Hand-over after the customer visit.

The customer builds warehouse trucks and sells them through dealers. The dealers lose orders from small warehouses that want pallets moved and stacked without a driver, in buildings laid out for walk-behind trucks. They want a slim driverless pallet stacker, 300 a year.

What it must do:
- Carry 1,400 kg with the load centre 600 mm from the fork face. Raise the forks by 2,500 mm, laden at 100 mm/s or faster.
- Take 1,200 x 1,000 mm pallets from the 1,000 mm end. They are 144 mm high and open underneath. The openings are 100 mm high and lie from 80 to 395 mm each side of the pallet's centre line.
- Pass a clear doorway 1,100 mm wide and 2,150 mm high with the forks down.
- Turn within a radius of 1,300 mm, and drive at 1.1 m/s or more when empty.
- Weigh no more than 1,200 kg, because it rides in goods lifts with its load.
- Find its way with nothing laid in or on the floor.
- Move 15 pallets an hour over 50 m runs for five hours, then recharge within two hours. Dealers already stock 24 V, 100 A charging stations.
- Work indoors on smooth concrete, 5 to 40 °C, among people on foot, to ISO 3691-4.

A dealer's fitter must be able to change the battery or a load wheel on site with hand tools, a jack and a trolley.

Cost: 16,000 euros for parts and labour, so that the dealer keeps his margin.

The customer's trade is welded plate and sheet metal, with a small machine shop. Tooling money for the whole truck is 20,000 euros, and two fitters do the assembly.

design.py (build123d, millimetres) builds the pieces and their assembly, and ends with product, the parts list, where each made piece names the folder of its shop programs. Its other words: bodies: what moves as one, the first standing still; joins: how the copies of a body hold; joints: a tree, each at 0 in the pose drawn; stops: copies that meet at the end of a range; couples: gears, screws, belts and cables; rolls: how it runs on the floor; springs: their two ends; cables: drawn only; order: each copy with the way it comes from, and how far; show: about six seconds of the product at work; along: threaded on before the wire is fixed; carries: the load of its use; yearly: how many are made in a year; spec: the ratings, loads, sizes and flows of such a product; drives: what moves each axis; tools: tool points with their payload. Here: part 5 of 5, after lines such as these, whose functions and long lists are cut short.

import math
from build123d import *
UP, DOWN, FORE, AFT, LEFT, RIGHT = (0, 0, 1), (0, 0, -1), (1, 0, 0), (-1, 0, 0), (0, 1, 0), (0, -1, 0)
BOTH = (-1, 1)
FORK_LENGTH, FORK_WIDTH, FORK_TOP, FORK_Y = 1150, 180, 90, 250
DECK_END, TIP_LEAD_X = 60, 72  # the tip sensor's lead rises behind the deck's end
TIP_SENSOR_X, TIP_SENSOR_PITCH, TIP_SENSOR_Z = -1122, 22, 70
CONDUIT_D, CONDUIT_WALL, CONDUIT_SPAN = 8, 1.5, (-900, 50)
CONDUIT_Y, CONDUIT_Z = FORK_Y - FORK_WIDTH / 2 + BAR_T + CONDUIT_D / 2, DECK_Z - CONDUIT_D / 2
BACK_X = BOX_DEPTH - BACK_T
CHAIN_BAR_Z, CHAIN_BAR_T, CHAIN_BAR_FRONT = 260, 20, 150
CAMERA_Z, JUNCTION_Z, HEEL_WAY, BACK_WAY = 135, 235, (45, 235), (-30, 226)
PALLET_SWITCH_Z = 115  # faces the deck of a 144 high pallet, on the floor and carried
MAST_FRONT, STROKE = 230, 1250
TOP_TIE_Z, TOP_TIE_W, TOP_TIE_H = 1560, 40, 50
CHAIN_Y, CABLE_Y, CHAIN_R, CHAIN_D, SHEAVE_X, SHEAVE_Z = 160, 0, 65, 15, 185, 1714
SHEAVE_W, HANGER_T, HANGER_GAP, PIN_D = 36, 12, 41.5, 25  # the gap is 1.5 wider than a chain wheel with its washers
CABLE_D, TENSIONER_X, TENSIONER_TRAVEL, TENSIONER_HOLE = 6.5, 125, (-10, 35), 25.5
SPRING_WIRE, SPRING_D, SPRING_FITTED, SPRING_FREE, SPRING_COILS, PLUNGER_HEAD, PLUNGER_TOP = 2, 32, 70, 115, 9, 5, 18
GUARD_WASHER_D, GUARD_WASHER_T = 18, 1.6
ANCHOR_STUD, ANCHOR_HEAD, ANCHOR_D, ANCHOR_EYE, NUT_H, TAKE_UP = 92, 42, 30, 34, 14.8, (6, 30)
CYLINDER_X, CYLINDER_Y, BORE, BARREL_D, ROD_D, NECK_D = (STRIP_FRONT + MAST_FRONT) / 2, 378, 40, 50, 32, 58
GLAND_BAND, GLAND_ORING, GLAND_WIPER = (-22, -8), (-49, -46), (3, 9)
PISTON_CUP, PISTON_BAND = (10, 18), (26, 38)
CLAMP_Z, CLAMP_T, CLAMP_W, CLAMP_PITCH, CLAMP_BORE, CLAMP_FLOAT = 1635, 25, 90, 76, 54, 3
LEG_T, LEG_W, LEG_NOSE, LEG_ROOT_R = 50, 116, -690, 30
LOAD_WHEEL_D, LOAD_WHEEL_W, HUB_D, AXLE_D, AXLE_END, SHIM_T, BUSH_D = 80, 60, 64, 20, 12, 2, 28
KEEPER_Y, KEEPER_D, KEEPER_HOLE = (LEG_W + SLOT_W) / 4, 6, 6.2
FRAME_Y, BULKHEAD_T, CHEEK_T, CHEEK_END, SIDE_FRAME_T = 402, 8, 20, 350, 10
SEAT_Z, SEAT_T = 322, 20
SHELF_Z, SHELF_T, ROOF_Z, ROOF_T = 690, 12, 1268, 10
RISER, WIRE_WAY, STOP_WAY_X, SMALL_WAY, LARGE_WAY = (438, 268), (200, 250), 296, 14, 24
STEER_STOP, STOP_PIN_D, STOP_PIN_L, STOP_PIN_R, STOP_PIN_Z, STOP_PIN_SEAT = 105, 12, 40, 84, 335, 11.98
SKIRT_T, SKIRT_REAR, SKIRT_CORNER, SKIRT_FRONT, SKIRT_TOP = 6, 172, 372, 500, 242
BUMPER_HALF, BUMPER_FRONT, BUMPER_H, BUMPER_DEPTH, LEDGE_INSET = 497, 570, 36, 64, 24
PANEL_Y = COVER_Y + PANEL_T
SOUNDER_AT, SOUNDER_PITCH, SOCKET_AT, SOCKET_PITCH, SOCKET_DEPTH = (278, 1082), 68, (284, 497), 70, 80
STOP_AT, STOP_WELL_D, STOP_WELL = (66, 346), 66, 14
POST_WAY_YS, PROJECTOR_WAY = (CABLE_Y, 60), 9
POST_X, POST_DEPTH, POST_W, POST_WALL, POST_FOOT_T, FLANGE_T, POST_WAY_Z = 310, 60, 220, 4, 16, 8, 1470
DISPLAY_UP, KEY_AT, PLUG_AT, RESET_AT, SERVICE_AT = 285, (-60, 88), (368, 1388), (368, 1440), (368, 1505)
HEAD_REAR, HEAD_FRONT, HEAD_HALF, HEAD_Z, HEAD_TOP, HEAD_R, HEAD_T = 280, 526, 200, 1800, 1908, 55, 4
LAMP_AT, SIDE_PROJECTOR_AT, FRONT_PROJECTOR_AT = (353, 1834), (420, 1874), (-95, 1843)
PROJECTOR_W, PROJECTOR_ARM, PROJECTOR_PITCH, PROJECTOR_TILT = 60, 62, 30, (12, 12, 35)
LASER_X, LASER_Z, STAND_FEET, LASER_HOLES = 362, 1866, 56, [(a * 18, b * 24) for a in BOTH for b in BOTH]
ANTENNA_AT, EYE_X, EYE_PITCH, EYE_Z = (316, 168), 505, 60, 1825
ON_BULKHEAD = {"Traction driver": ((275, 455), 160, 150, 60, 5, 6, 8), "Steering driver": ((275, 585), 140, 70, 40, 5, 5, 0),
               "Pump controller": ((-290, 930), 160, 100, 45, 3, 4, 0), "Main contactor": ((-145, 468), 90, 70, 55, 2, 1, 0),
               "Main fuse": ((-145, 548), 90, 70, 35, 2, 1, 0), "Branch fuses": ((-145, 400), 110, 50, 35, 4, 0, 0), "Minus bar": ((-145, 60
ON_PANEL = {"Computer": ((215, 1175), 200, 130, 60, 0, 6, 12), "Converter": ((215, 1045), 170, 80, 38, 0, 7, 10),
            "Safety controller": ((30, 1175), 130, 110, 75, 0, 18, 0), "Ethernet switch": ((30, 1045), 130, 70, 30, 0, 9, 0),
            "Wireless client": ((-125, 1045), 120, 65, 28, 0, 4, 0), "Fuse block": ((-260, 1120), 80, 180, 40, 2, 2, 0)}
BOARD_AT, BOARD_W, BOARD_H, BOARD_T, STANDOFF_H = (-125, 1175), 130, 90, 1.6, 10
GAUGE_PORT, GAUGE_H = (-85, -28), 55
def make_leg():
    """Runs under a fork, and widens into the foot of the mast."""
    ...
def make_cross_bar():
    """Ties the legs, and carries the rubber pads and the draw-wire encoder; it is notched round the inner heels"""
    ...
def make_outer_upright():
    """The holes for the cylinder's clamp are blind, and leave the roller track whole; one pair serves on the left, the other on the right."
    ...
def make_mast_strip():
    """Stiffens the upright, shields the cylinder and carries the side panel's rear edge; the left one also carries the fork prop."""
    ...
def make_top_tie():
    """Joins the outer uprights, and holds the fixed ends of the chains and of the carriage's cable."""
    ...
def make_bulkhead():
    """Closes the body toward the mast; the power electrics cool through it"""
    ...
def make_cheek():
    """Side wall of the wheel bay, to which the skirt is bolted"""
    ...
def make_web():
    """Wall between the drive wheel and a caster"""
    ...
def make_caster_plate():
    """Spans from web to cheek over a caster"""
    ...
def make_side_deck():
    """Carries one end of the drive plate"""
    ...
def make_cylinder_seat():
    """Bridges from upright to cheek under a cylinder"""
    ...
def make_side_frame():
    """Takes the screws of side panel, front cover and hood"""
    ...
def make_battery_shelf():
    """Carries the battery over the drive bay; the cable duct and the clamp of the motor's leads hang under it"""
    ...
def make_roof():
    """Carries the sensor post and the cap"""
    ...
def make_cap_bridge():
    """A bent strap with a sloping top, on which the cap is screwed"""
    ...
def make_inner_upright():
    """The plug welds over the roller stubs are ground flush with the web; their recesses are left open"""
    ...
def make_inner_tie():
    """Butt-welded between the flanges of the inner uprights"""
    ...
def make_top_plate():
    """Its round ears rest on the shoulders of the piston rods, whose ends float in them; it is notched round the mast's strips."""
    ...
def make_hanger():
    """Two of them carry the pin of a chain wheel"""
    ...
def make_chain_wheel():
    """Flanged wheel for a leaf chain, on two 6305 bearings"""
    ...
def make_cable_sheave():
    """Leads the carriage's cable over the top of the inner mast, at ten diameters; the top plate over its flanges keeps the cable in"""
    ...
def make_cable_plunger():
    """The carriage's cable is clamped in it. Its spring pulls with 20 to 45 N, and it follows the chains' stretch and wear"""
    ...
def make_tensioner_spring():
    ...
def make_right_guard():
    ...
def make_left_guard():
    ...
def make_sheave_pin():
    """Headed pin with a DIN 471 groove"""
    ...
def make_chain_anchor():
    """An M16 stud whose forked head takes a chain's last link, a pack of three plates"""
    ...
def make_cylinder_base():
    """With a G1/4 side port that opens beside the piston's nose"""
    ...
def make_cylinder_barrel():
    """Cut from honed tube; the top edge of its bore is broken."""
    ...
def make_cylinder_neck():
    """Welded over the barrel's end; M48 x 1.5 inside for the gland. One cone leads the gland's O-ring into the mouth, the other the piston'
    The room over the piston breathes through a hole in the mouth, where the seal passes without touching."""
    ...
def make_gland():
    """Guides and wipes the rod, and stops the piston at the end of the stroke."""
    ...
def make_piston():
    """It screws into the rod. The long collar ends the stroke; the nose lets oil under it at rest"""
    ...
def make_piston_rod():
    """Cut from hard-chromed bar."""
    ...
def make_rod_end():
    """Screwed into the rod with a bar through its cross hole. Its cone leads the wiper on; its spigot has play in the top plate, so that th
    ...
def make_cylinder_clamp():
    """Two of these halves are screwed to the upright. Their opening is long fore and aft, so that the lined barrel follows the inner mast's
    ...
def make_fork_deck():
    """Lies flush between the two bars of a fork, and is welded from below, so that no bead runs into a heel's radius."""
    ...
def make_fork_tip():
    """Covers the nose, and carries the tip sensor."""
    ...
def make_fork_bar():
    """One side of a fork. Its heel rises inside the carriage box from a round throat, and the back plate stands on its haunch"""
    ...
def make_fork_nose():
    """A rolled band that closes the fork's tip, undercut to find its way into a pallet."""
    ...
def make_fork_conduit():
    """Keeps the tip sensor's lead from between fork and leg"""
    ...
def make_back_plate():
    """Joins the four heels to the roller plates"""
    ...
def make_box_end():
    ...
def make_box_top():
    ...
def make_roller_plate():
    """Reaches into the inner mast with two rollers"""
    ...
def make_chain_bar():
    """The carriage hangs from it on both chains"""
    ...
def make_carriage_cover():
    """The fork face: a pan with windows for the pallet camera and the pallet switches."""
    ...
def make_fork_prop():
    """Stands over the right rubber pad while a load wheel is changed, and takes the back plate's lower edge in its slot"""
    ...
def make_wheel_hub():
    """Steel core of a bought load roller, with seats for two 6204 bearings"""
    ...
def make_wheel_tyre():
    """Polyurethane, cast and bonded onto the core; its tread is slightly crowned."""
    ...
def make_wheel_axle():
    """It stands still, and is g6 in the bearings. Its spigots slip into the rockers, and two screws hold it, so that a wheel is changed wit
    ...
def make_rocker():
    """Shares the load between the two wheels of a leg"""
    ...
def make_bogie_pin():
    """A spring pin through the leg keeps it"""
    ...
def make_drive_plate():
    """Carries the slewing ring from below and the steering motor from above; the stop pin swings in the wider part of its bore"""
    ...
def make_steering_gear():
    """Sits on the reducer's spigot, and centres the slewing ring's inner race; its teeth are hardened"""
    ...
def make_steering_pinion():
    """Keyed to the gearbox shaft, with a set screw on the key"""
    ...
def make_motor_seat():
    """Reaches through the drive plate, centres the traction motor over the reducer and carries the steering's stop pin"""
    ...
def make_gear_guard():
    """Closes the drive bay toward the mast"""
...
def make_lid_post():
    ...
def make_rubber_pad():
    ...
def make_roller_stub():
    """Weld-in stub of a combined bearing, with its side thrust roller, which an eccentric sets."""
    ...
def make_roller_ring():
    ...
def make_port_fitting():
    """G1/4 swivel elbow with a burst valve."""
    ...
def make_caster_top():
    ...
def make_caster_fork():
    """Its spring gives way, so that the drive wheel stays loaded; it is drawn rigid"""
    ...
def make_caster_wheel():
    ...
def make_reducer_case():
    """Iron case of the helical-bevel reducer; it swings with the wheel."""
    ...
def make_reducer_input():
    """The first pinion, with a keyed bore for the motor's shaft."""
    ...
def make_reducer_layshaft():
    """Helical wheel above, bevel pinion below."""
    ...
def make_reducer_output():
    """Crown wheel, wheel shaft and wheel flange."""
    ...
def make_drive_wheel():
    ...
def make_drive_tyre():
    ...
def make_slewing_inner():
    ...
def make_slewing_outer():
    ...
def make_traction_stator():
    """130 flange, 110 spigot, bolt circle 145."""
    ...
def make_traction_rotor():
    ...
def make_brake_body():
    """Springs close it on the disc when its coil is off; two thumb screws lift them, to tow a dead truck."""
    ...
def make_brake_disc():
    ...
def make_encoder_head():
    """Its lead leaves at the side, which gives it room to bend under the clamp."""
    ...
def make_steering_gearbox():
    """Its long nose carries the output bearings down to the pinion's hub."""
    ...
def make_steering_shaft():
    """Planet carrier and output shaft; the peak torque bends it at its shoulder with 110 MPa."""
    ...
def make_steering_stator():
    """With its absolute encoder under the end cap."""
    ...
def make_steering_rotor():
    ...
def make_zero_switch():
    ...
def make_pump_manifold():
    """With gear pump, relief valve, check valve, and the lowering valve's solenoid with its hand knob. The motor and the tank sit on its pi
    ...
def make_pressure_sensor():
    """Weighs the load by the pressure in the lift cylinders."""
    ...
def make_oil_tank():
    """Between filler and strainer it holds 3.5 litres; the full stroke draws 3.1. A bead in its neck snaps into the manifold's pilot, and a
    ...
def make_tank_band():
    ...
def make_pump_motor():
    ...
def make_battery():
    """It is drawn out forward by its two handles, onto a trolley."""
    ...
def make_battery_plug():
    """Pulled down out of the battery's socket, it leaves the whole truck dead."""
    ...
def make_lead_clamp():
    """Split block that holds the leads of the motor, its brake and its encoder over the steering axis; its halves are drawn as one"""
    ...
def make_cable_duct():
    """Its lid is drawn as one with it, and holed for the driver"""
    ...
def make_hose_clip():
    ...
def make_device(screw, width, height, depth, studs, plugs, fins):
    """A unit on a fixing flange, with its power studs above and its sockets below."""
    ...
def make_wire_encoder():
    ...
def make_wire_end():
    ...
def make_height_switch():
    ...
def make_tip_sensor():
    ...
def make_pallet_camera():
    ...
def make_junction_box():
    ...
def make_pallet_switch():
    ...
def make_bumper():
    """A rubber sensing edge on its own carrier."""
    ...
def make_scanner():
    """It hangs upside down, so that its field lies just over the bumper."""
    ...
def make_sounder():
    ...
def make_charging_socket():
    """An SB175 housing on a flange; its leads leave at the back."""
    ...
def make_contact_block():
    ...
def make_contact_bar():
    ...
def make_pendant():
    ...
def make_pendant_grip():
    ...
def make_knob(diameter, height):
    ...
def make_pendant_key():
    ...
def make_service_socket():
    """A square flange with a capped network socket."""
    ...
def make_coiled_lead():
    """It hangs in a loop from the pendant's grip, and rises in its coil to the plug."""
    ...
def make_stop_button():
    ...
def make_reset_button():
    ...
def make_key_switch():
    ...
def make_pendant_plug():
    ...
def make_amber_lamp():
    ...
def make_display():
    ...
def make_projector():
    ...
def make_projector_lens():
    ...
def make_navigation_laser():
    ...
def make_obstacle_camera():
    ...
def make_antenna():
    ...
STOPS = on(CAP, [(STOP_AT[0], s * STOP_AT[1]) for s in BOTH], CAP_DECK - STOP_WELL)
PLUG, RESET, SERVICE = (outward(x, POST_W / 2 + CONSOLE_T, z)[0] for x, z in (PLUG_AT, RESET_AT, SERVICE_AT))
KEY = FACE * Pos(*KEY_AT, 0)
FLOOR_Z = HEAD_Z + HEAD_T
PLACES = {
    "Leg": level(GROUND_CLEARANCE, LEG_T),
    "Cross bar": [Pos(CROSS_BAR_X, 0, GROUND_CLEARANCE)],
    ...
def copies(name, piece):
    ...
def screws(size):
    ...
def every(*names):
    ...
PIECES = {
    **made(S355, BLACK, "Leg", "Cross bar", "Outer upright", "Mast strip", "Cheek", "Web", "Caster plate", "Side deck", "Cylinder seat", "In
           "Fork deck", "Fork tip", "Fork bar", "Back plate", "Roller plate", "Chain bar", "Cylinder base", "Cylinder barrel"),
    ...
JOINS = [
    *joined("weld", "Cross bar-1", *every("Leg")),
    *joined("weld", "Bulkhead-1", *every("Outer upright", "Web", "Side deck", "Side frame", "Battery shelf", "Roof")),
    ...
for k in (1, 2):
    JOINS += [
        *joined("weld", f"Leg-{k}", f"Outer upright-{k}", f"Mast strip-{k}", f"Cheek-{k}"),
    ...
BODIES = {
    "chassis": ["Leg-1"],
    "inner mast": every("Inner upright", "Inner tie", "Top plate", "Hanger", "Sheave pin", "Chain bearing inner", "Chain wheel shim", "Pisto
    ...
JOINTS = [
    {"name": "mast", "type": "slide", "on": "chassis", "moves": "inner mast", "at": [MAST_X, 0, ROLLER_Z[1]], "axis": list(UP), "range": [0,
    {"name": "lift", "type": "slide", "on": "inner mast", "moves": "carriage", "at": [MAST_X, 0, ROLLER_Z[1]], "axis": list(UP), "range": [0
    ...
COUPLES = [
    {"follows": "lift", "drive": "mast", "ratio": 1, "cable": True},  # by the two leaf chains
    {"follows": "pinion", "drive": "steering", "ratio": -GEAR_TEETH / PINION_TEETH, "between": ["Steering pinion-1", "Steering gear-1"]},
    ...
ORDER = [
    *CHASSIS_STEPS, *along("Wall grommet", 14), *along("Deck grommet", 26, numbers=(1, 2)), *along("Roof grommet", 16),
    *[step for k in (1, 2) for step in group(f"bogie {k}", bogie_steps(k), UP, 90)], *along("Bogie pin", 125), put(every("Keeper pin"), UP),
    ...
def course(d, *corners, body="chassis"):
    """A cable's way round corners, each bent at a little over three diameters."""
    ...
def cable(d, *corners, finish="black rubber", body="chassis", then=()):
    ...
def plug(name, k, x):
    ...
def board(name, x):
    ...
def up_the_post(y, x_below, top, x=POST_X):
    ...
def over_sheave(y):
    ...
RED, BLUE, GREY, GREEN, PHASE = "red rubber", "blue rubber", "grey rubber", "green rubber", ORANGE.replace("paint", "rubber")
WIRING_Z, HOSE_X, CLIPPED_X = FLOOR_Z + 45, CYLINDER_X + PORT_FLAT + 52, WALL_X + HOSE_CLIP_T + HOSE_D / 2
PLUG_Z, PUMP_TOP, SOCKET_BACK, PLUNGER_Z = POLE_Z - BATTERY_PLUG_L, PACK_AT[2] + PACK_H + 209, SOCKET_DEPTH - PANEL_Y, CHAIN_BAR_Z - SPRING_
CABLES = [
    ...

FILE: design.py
    cable(4, tuple((PLACES["Pressure sensor"][0] * Pos(0, 0, GAUGE_H)).position), (280, -318, 790), (302, -318, 840), (302, -318, 1050), (410, -305, 1050), *plug("Safety controller", 15, 440)[::-1], finish=GREY),
    cable(4, *board("sounder", 345), (345, -335, 1082), (SOUNDER_AT[0], -335, SOUNDER_AT[1]), (SOUNDER_AT[0], 36 - PANEL_Y, SOUNDER_AT[1]), finish=GREY),
    # Stop buttons and console
    *[cable(5, tuple((at * Pos(0, 0, -30)).position), (STOP_WAY_X, s * STOP_AT[1], ROOF_Z + 12), (STOP_WAY_X, s * STOP_AT[1], 1238), (360, s * 320, 1238), *plug("Safety controller", k, 400)[::-1], finish=GREY)
      for s, at, k in zip(BOTH, STOPS, (12, 17))],
    cable(6, tuple((PLACES["Display"][0] * Pos(0, -52, -16)).position), (385, 0, 1450), (385, 0, 1200), *plug("Computer", 4, 385)[::-1]),
    cable(4, tuple((KEY * Pos(0, 0, -30)).position), (375, KEY_AT[0], 1410), (375, KEY_AT[0], 1230), *plug("Converter", 6, 408)[::-1], finish=GREY),
    *[cable(5, (x, -82, z), (x, y, z), (x, y, 1220), *plug("Safety controller", k, 385)[::-1], finish=GREY) for (x, z), y, k in ((PLUG_AT, -50, 13), (RESET_AT, -38, 14))],
    cable(5, tuple((SERVICE * Pos(0, 0, -24)).position), (SERVICE_AT[0], -26, SERVICE_AT[1]), (SERVICE_AT[0], -26, 1100), *plug("Ethernet switch", 6, 368)[::-1], finish=GREEN),
    # Head
    cable(6, *plug("Ethernet switch", 2, 378), *up_the_post(22, 378, LASER_Z + 15, POST_X - 4), (LASER_X - 32, 22, LASER_Z + 15), finish=GREEN),
    cable(5, *plug("Ethernet switch", 1, 372), *up_the_post(-14, 372, FLOOR_Z + 24), (EYE_X - 15, -14, FLOOR_Z + 24), finish=GREEN),
    *[cable(4, *board(name, 352), *up_the_post(s * 50, 352, LAMP_AT[1], POST_X + 8), (LAMP_AT[0], s * 130, LAMP_AT[1]), (LAMP_AT[0], s * (HEAD_HALF - 30), LAMP_AT[1]), finish=GREY)
      for s, name in zip(BOTH, ("right lamp", "left lamp"))],
    *[cable(4, *board("projectors", 358), *up_the_post(s * 58, 358, SIDE_PROJECTOR_AT[1]), (SIDE_PROJECTOR_AT[0], s * 110, SIDE_PROJECTOR_AT[1]),
            (SIDE_PROJECTOR_AT[0], s * (HEAD_HALF + PROJECTOR_ARM - 21), SIDE_PROJECTOR_AT[1])) for s in BOTH],
    cable(4, *board("projectors", 364), *up_the_post(-44, 364, FRONT_PROJECTOR_AT[1]), (340, -75, FRONT_PROJECTOR_AT[1]), (450, *FRONT_PROJECTOR_AT), (HEAD_FRONT + PROJECTOR_ARM - 25, *FRONT_PROJECTOR_AT)),
    *[cable(3, *plug("Wireless client", k, 355), *up_the_post(s * 62, 355, WIRING_Z + 10, POST_X - 8), (ANTENNA_AT[0] + 8, s * 110, WIRING_Z + 10), (ANTENNA_AT[0], s * ANTENNA_AT[1], WIRING_Z + 10),
            (ANTENNA_AT[0], s * ANTENNA_AT[1], HEAD_Z + 12)) for k, s in enumerate(BOTH)],
    # Mast and carriage
    cable(4, *plug("Safety controller", 16, 366), *up_the_post(60, 366, POST_WAY_Z, POST_X + 18), (255, 60, POST_WAY_Z), (255, 50, 1510), (275, 20, 1540), (275, 20, 1630), (246, 28, 1622), (246, 58, 1616), finish=GREY),
    # Continuous-flex Ethernet cable; a slack loop under the plunger leaves it room to travel
    cable(CABLE_D, *plug("Ethernet switch", 3, 376), *up_the_post(CABLE_Y, 376, POST_WAY_Z, POST_X + 4), (SHEAVE_X + CHAIN_R, CABLE_Y, POST_WAY_Z), (SHEAVE_X + CHAIN_R, CABLE_Y, TOP_TIE_Z + TOP_TIE_H + 25),
          then=over_sheave(CABLE_Y) + course(CABLE_D, (TENSIONER_X, CABLE_Y, CHAIN_BAR_Z + CHAIN_BAR_T + PLUNGER_TOP + 25), (TENSIONER_X, CABLE_Y, PLUNGER_Z), body="tensioner")
          + course(CABLE_D, (TENSIONER_X, CABLE_Y, PLUNGER_Z - 35), (TENSIONER_X, CABLE_Y, 110), (160, BACK_WAY[0], 110), (160, *BACK_WAY), (BACK_X, *BACK_WAY), body="carriage")),
    cable(6, (55, 0, JUNCTION_Z - 30), (55, 0, CAMERA_Z + 22), body="carriage", finish=GREEN),
    *[cable(4, (HEEL_WAY[0], s * 46, 240), (HEEL_WAY[0], s * FORK_Y, 240), (HEEL_WAY[0], s * FORK_Y, PALLET_SWITCH_Z + 15), body="carriage") for s in BOTH],
    *[cable(4, (HEEL_WAY[0], s * 46, 231), (HEEL_WAY[0], s * 200, 231), (TIP_LEAD_X, s * CONDUIT_Y, 120), (TIP_LEAD_X, s * CONDUIT_Y, CONDUIT_Z), (CONDUIT_SPAN[0] - 20, s * CONDUIT_Y, CONDUIT_Z), (-1050, s * FORK_Y, 72),
            (TIP_SENSOR_X + 14, s * FORK_Y, 72), body="carriage") for s in BOTH],
]

if __name__ == "__main__":
    assembly = Compound(children=[
        *copies("Leg", make_leg()),  # Leg
        *copies("Cross bar", make_cross_bar()),  # Cross bar
        *copies("Outer upright", make_outer_upright()),  # Outer upright
        *copies("Mast strip", make_mast_strip()),  # Mast strip
        *copies("Fork prop", make_fork_prop()),  # Fork prop
        *copies("Top tie", make_top_tie()),  # Top tie
        *copies("Bulkhead", make_bulkhead()),  # Bulkhead
        *copies("Cheek", make_cheek()),  # Cheek
        *copies("Web", make_web()),  # Web
        *copies("Caster plate", make_caster_plate()),  # Caster plate
        *copies("Side deck", make_side_deck()),  # Side deck
        *copies("Cylinder seat", make_cylinder_seat()),  # Cylinder seat
        *copies("Side frame", make_side_frame()),  # Side frame
        *copies("Battery shelf", make_battery_shelf()),  # Battery shelf
        *copies("Roof", make_roof()),  # Roof
        *copies("Cap bridge", make_cap_bridge()),  # Cap bridge
        *copies("Inner upright", make_inner_upright()),  # Inner upright
        *copies("Inner tie", make_inner_tie()),  # Inner tie
        *copies("Top plate", make_top_plate()),  # Top plate
        *copies("Hanger", make_hanger()),  # Hanger
        *copies("Chain wheel", make_chain_wheel()),  # Chain wheel
        *copies("Cable sheave", make_cable_sheave()),  # Cable sheave
        *copies("Sheave pin", make_sheave_pin()),  # Sheave pin
        *copies("Circlip", make_circlip()),  # Circlip
        *copies("Cable plunger", make_cable_plunger()),  # Cable plunger
        *copies("Tensioner spring", make_tensioner_spring()),  # Tensioner spring
        *copies("Guard washer", make_ring(6.4, GUARD_WASHER_D, GUARD_WASHER_T)),  # Guard washer
        *copies("Right guard", make_right_guard()),  # Right guard
        *copies("Left guard", make_left_guard()),  # Left guard
        *copies("Chain bearing inner", make_ring(PIN_D, 35.4, 17)),  # Chain bearing inner
        *copies("Chain bearing outer", make_ring(36, 62, 17)),  # Chain bearing outer
        *copies("Chain wheel shim", make_ring(PIN_D + 0.1, 35, SHIM_T)),  # Chain wheel shim
        *copies("Chain anchor", make_chain_anchor()),  # Chain anchor
        *copies("Anchor pin", make_anchor_pin()),  # Anchor pin
        *copies("Anchor clip", make_anchor_clip()),  # Anchor clip
        *copies("Cable gland", make_cable_gland()),  # Cable gland
        *copies("Anchor nut", make_nut(16, 24, NUT_H)),  # Anchor nut
        *copies("Roller stub", make_roller_stub()),  # Roller stub
        *copies("Roller ring", make_roller_ring()),  # Roller ring
        *copies("Rubber pad", make_rubber_pad()),  # Rubber pad
        *copies("Cylinder base", make_cylinder_base()),  # Cylinder base
        *copies("Cylinder barrel", make_cylinder_barrel()),  # Cylinder barrel
        *copies("Cylinder neck", make_cylinder_neck()),  # Cylinder neck
        *copies("Gland", make_gland()),  # Gland
        *copies("Gland band", make_ring(ROD_D + 0.06, 35, GLAND_BAND[1] - GLAND_BAND[0])),  # Gland band
        *copies("Gland ring", make_o_ring(39, 2)),  # Gland ring
        *copies("Wiper", make_wiper()),  # Wiper
        *copies("Piston", make_piston()),  # Piston
        *copies("Piston seal", make_u_cup()),  # Piston seal
        *copies("Piston band", make_ring(37, BORE - 0.06, PISTON_BAND[1] - PISTON_BAND[0])),  # Piston band
        *copies("Piston rod", make_piston_rod()),  # Piston rod
        *copies("Rod end", make_rod_end()),  # Rod end
        *copies("Cylinder clamp", make_cylinder_clamp()),  # Cylinder clamp
        *copies("Clamp liner", make_ring(BARREL_D - 1, CLAMP_BORE, CLAMP_T)),  # Clamp liner
        *copies("Port fitting", make_port_fitting()),  # Port fitting
        *copies("Fork deck", make_fork_deck()),  # Fork deck
        *copies("Fork tip", make_fork_tip()),  # Fork tip
        *copies("Fork bar", make_fork_bar()),  # Fork bar
        *copies("Fork nose", make_fork_nose()),  # Fork nose
        *copies("Fork conduit", make_fork_conduit()),  # Fork conduit
        *copies("Back plate", make_back_plate()),  # Back plate
        *copies("Box end", make_box_end()),  # Box end
        *copies("Box top", make_box_top()),  # Box top
        *copies("Roller plate", make_roller_plate()),  # Roller plate
        *copies("Chain bar", make_chain_bar()),  # Chain bar
        *copies("Carriage cover", make_carriage_cover()),  # Carriage cover
        *copies("Tip sensor", make_tip_sensor()),  # Tip sensor
        *copies("Pallet camera", make_pallet_camera()),  # Pallet camera
        *copies("Junction box", make_junction_box()),  # Junction box
        *copies("Pallet switch", make_pallet_switch()),  # Pallet switch
        *copies("Wire encoder", make_wire_encoder()),  # Wire encoder
        *copies("Wire end", make_wire_end()),  # Wire end
        *copies("Height switch", make_height_switch()),  # Height switch
        *copies("Wheel hub", make_wheel_hub()),  # Wheel hub
        *copies("Wheel tyre", make_wheel_tyre()),  # Wheel tyre
        *copies("Wheel axle", make_wheel_axle()),  # Wheel axle
        *copies("Wheel bearing inner", make_ring(AXLE_D, 28.6, 14)),  # Wheel bearing inner
        *copies("Wheel bearing outer", make_ring(29.2, 47, 14)),  # Wheel bearing outer
        *copies("Wheel shim", make_ring(AXLE_D + 0.1, 28, SHIM_T)),  # Wheel shim
        *copies("Rocker", make_rocker()),  # Rocker
        *copies("Rocker bush", make_flanged_bush()),  # Rocker bush
        *copies("Bogie pin", make_bogie_pin()),  # Bogie pin
        *copies("Keeper pin", make_pin(KEEPER_D, LEG_T)),  # Keeper pin
        *copies("Caster top", make_caster_top()),  # Caster top
        *copies("Caster fork", make_caster_fork()),  # Caster fork
        *copies("Caster wheel", make_caster_wheel()),  # Caster wheel
        *copies("Drive plate", make_drive_plate()),  # Drive plate
        *copies("Drive dowel", make_pin(8, 40)),  # Drive dowel
        *copies("Slewing inner", make_slewing_inner()),  # Slewing inner
        *copies("Slewing outer", make_slewing_outer()),  # Slewing outer
        *copies("Steering gear", make_steering_gear()),  # Steering gear
        *copies("Motor seat", make_motor_seat()),  # Motor seat
        *copies("Stop pin", make_pin(STOP_PIN_D, STOP_PIN_L)),  # Stop pin
        *copies("Reducer case", make_reducer_case()),  # Reducer case
        *copies("Reducer input", make_reducer_input()),  # Reducer input
        *copies("Reducer layshaft", make_reducer_layshaft()),  # Reducer layshaft
        *copies("Reducer output", make_reducer_output()),  # Reducer output
        *copies("Reducer bearing", make_ring(30.06, 62, 17)),  # Reducer bearing
        *copies("Reducer seal", make_shaft_seal()),  # Reducer seal
        *copies("Drive wheel", make_drive_wheel()),  # Drive wheel
        *copies("Drive tyre", make_drive_tyre()),  # Drive tyre
        *copies("Traction stator", make_traction_stator()),  # Traction stator
        *copies("Traction rotor", make_traction_rotor()),  # Traction rotor
        *copies("Brake body", make_brake_body()),  # Brake body
        *copies("Brake disc", make_brake_disc()),  # Brake disc
        *copies("Encoder head", make_encoder_head()),  # Encoder head
        *copies("Encoder magnet", make_ring(15.04, 24, 7)),  # Encoder magnet
        *copies("Steering gearbox", make_steering_gearbox()),  # Steering gearbox
        *copies("Steering shaft", make_steering_shaft()),  # Steering shaft
        *copies("Steering stator", make_steering_stator()),  # Steering stator
        *copies("Steering rotor", make_steering_rotor()),  # Steering rotor
        *copies("Steering pinion", make_steering_pinion()),  # Steering pinion
        *copies("Pinion key", make_pinion_key()),  # Pinion key
        *copies("Zero switch", make_zero_switch()),  # Zero switch
        *copies("Switch nut", make_nut(12, 18, 6)),  # Switch nut
        *copies("Gear guard", make_gear_guard()),  # Gear guard
        *copies("Pump manifold", make_pump_manifold()),  # Pump manifold
        *copies("Oil tank", make_oil_tank()),  # Oil tank
        *copies("Tank seal", make_o_ring(80, 3.5)),  # Tank seal
        *copies("Tank band", make_tank_band()),  # Tank band
        *copies("Pump motor", make_pump_motor()),  # Pump motor
        *copies("Pressure sensor", make_pressure_sensor()),  # Pressure sensor
        *copies("Hose clip", make_hose_clip()),  # Hose clip
        *copies("Lead clamp", make_lead_clamp()),  # Lead clamp
        *copies("Cable duct", make_cable_duct()),  # Cable duct
        *copies("Battery", make_battery()),  # Battery
        *copies("Battery plug", make_battery_plug()),  # Battery plug
        *copies("Traction driver", make_device(5, *ON_BULKHEAD["Traction driver"][1:])),  # Traction driver
        *copies("Steering driver", make_device(5, *ON_BULKHEAD["Steering driver"][1:])),  # Steering driver
        *copies("Pump controller", make_device(5, *ON_BULKHEAD["Pump controller"][1:])),  # Pump controller
        *copies("Main contactor", make_device(5, *ON_BULKHEAD["Main contactor"][1:])),  # Main contactor
        *copies("Main fuse", make_device(5, *ON_BULKHEAD["Main fuse"][1:])),  # Main fuse
        *copies("Branch fuses", make_device(5, *ON_BULKHEAD["Branch fuses"][1:])),  # Branch fuses
        *copies("Minus bar", make_device(5, *ON_BULKHEAD["Minus bar"][1:])),  # Minus bar
        *copies("Computer", make_device(4, *ON_PANEL["Computer"][1:])),  # Computer
        *copies("Converter", make_device(4, *ON_PANEL["Converter"][1:])),  # Converter
        *copies("Safety controller", make_device(4, *ON_PANEL["Safety controller"][1:])),  # Safety controller
        *copies("Ethernet switch", make_device(4, *ON_PANEL["Ethernet switch"][1:])),  # Ethernet switch
        *copies("Wireless client", make_device(4, *ON_PANEL["Wireless client"][1:])),  # Wireless client
        *copies("Fuse block", make_device(4, *ON_PANEL["Fuse block"][1:])),  # Fuse block
        *copies("Electrical panel", make_electrical_panel()),  # Electrical panel
        *copies("Board standoff", make_ring(3, 4.2, STANDOFF_H)),  # Board standoff
        *copies("Output board", make_output_board()),  # Output board
        *copies("Skirt", make_skirt()),  # Skirt
        *copies("Skirt shim", make_skirt_shim()),  # Skirt shim
        *copies("Bumper ledge", make_bumper_ledge()),  # Bumper ledge
        *copies("Guard plate", make_guard_plate()),  # Guard plate
        *copies("Collar", make_collar()),  # Collar
        *copies("Bumper", make_bumper()),  # Bumper
        *copies("Scanner", make_scanner()),  # Scanner
        *copies("Skirt grommet", make_grommet(SMALL_WAY, SKIRT_T, 6)),  # Skirt grommet
        *copies("Wall grommet", make_grommet(SMALL_WAY, BULKHEAD_T, 6)),  # Wall grommet
        *copies("Deck grommet", make_grommet(LARGE_WAY, SEAT_T, 17)),  # Deck grommet
        *copies("Roof grommet", make_grommet(SMALL_WAY, ROOF_T, 6)),  # Roof grommet
        *copies("Front cover", make_front_cover()),  # Front cover
        *copies("Hood", make_hood()),  # Hood
        *copies("Right panel", make_right_panel()),  # Right panel
        *copies("Left panel", make_left_panel()),  # Left panel
        *copies("Sounder", make_sounder()),  # Sounder
        *copies("Charging socket", make_charging_socket()),  # Charging socket
        *copies("Contact block", make_contact_block()),  # Contact block
        *copies("Contact bar", make_contact_bar()),  # Contact bar
        *copies("Pendant holder", make_pendant_holder()),  # Pendant holder
        *copies("Pendant", make_pendant()),  # Pendant
        *copies("Pendant grip", make_pendant_grip()),  # Pendant grip
        *copies("Pendant stop", make_knob(28, 14)),  # Pendant stop
        *copies("Pendant key", make_pendant_key()),  # Pendant key
        *copies("Coiled lead", make_coiled_lead()),  # Coiled lead
        *copies("Cap", make_cap()),  # Cap
        *copies("Stop button", make_stop_button()),  # Stop button
        *copies("Post", make_post()),  # Post
        *copies("Post foot", make_post_foot()),  # Post foot
        *copies("Post top", make_post_top()),  # Post top

        *copies("Cap filler", make_cap_filler()),  # Cap filler
        *copies("Post grommet", make_grommet(LARGE_WAY, POST_WALL, 12)),  # Post grommet
        *copies("Console", make_console()),  # Console
        *copies("Display", make_display()),  # Display
        *copies("Display nut", make_nut(4, 7, 3.2)),  # Display nut
        *copies("Key switch", make_key_switch()),  # Key switch
        *copies("Reset button", make_reset_button()),  # Reset button
        *copies("Pendant plug", make_pendant_plug()),  # Pendant plug
        *copies("Service socket", make_service_socket()),  # Service socket
        *copies("Head floor", make_head_floor()),  # Head floor
        *copies("Head wall", make_head_wall()),  # Head wall
        *copies("Head lid", make_head_lid()),  # Head lid
        *copies("Lid post", make_lid_post()),  # Lid post
        *copies("Laser stand", make_laser_stand()),  # Laser stand
        *copies("Navigation laser", make_navigation_laser()),  # Navigation laser
        *copies("Obstacle camera", make_obstacle_camera()),  # Obstacle camera
        *copies("Antenna", make_antenna()),  # Antenna
        *copies("Antenna nut", make_nut(8, 13, 6.8)),  # Antenna nut
        *copies("Amber lamp", make_amber_lamp()),  # Amber lamp
        *copies("Projector bracket", make_projector_bracket()),  # Projector bracket
        *copies("Head grommet", make_grommet(PROJECTOR_WAY, 2 * HEAD_T, 4)),  # Head grommet
        *copies("Projector", make_projector()),  # Projector
        *copies("Projector lens", make_projector_lens()),  # Projector lens
        *copies("Panel nut", make_nut(22, 27, 5)),  # Panel nut
        *screws("ISO4017 M10x20"),  # Hexagon bolt M10x20
        *screws("ISO4017 M10x25"),  # Hexagon bolt M10x25
        *screws("ISO4017 M12x35"),  # Hexagon bolt M12x35
        *screws("ISO4762 M8x30"),  # Cap screw M8x30
        *screws("ISO4762 M8x80"),  # Cap screw M8x80
        *screws("ISO4762 M8x25"),  # Cap screw M8x25
        *screws("ISO4762 M5x55"),  # Cap screw M5x55
        *screws("ISO4762 M4x12"),  # Cap screw M4x12
        *screws("ISO4762 M5x10"),  # Cap screw M5x10
        *screws("ISO7380 M6x10"),  # Button screw M6x10
        *screws("ISO4762 M6x20"),  # Cap screw M6x20
        *screws("ISO4762 M6x40"),  # Cap screw M6x40
        *screws("ISO4026 M4x5"),  # Set screw M4x5
        *screws("ISO10642 M8x20"),  # Countersunk screw M8x20
        *screws("ISO4762 M6x70"),  # Cap screw M6x70
        *screws("ISO4762 M4x20"),  # Cap screw M4x20
        *screws("ISO10642 M4x16"),  # Countersunk screw M4x16
        *screws("ISO7380 M5x12"),  # Button screw M5x12
        *screws("ISO4762 M8x20"),  # Cap screw M8x20
        *screws("ISO4762 M8x16"),  # Cap screw M8x16
        *screws("ISO7380 M4x8"),  # Button screw M4x8
        *screws("ISO7045 M3x6"),  # Pan screw M3x6
        *screws("ISO4762 M6x10"),  # Cap screw M6x10
        *screws("ISO7380 M6x16"),  # Button screw M6x16
        *screws("ISO7380 M10x25"),  # Button screw M10x25
        *screws("ISO7380 M8x20"),  # Button screw M8x20
        *screws("ISO7380 M6x12"),  # Button screw M6x12
        *screws("ISO10642 M5x16"),  # Countersunk screw M5x16
        *screws("ISO7380 M5x10"),  # Button screw M5x10
        *screws("ISO7380 M4x12"),  # Button screw M4x12
        *screws("ISO7380 M4x6"),  # Button screw M4x6
        *screws("ISO7045 M3x8"),  # Pan screw M3x8
        *screws("ISO7380 M4x10"),  # Button screw M4x10
    ])

product = {
    "name": "Slim driverless pallet stacker, 1400 kg",
    "yearly": 300,
    "pieces": PIECES,
    "bodies": BODIES,
    "joins": JOINS,
    "joints": JOINTS,
    "couples": COUPLES,
    "stops": [{"joint": "mast", "at": 0, "between": ["Piston-1", "Cylinder base-1"]}, {"joint": "mast", "at": STROKE, "between": ["Piston-1", "Gland-1"]},
              {"joint": "lift", "at": 0, "between": ["Back plate-1", "Rubber pad-1"]},
              *[{"joint": "tensioner", "at": at, "between": [copy, "Chain bar-1"]} for at, copy in zip(TENSIONER_TRAVEL, ("Circlip-6", "Cable plunger-1"))],
              *[{"joint": "steering", "at": s * STEER_STOP, "between": ["Stop pin-1", "Drive plate-1"]} for s in BOTH]],
    "springs": [{"copy": "Tensioner spring-1", "from": ["carriage", [TENSIONER_X, CABLE_Y, CHAIN_BAR_Z]], "to": ["tensioner", [TENSIONER_X, CABLE_Y, CHAIN_BAR_Z - SPRING_FITTED]]}],
    "drives": [
        # 5 N m x 28 x 0.93; two and a half times that for seconds. 3000 rpm gives 1.29 m/s.
        # The driver ramps at 0.6 m/s2, and the brake's 224 N m stop the empty truck at 0.19 g; it would tip at 0.27 g.
        {"joint": "traction", "by": ["Traction stator-1", "Traction rotor-1"], "rated": 130, "peak": 330, "speed": 640, "brake": True},
        # 1.27 N m x 215.25 x 0.85
        {"joint": "steering", "by": ["Steering stator-1", "Steering rotor-1"], "rated": 230, "peak": 460, "speed": 84},
        # Two bores of 40 at 140 bar, relieved at 150; the chains double the speed at the forks, to 175 mm/s empty and 115 laden.
        # One cylinder is named for both, and the brake is the check valve that holds the load
        {"joint": "mast", "by": ["Cylinder barrel-1", "Piston rod-1"], "rated": 35000, "peak": 37500, "speed": 88, "brake": True},
    ],
    "tools": [{"on": "Fork deck-1", "at": [-600, 0, FORK_TOP], "payload_kg": 1400}],
    "carries": [{"on": every("Fork deck"), "newtons": 13700}],
    "rolls": {"along": list(FORE), "driven_by": "traction",
              "wheels": [["traction", "Drive tyre-1"], *[[f"load wheel {k}", f"Wheel tyre-{k}"] for k in range(1, 5)], *[[f"caster wheel {k}", f"Caster wheel-{k}"] for k in (1, 2)]]},
    "cables": CABLES,
    "order": ORDER,
    "show": [{"move": {"traction": -300}, "seconds": 1.2}, {"move": {"mast": STROKE}, "seconds": 2}, {"move": {"mast": 100}, "seconds": 1.5},
             {"move": {"steering": 90}, "seconds": 0.7}, {"move": {"steering": 0}, "seconds": 0.7}, {"move": {"traction": 0}, "seconds": 1.2}, {"move": {"mast": 0}, "seconds": 0.4}],
    "spec": {"size": [FORK_LENGTH + BUMPER_FRONT, 2 * BUMPER_HALF, None], "grams": 1000000, "volts": 24, "loads": [{"in": "Cylinder barrel-1", "bar": 150}]},
}
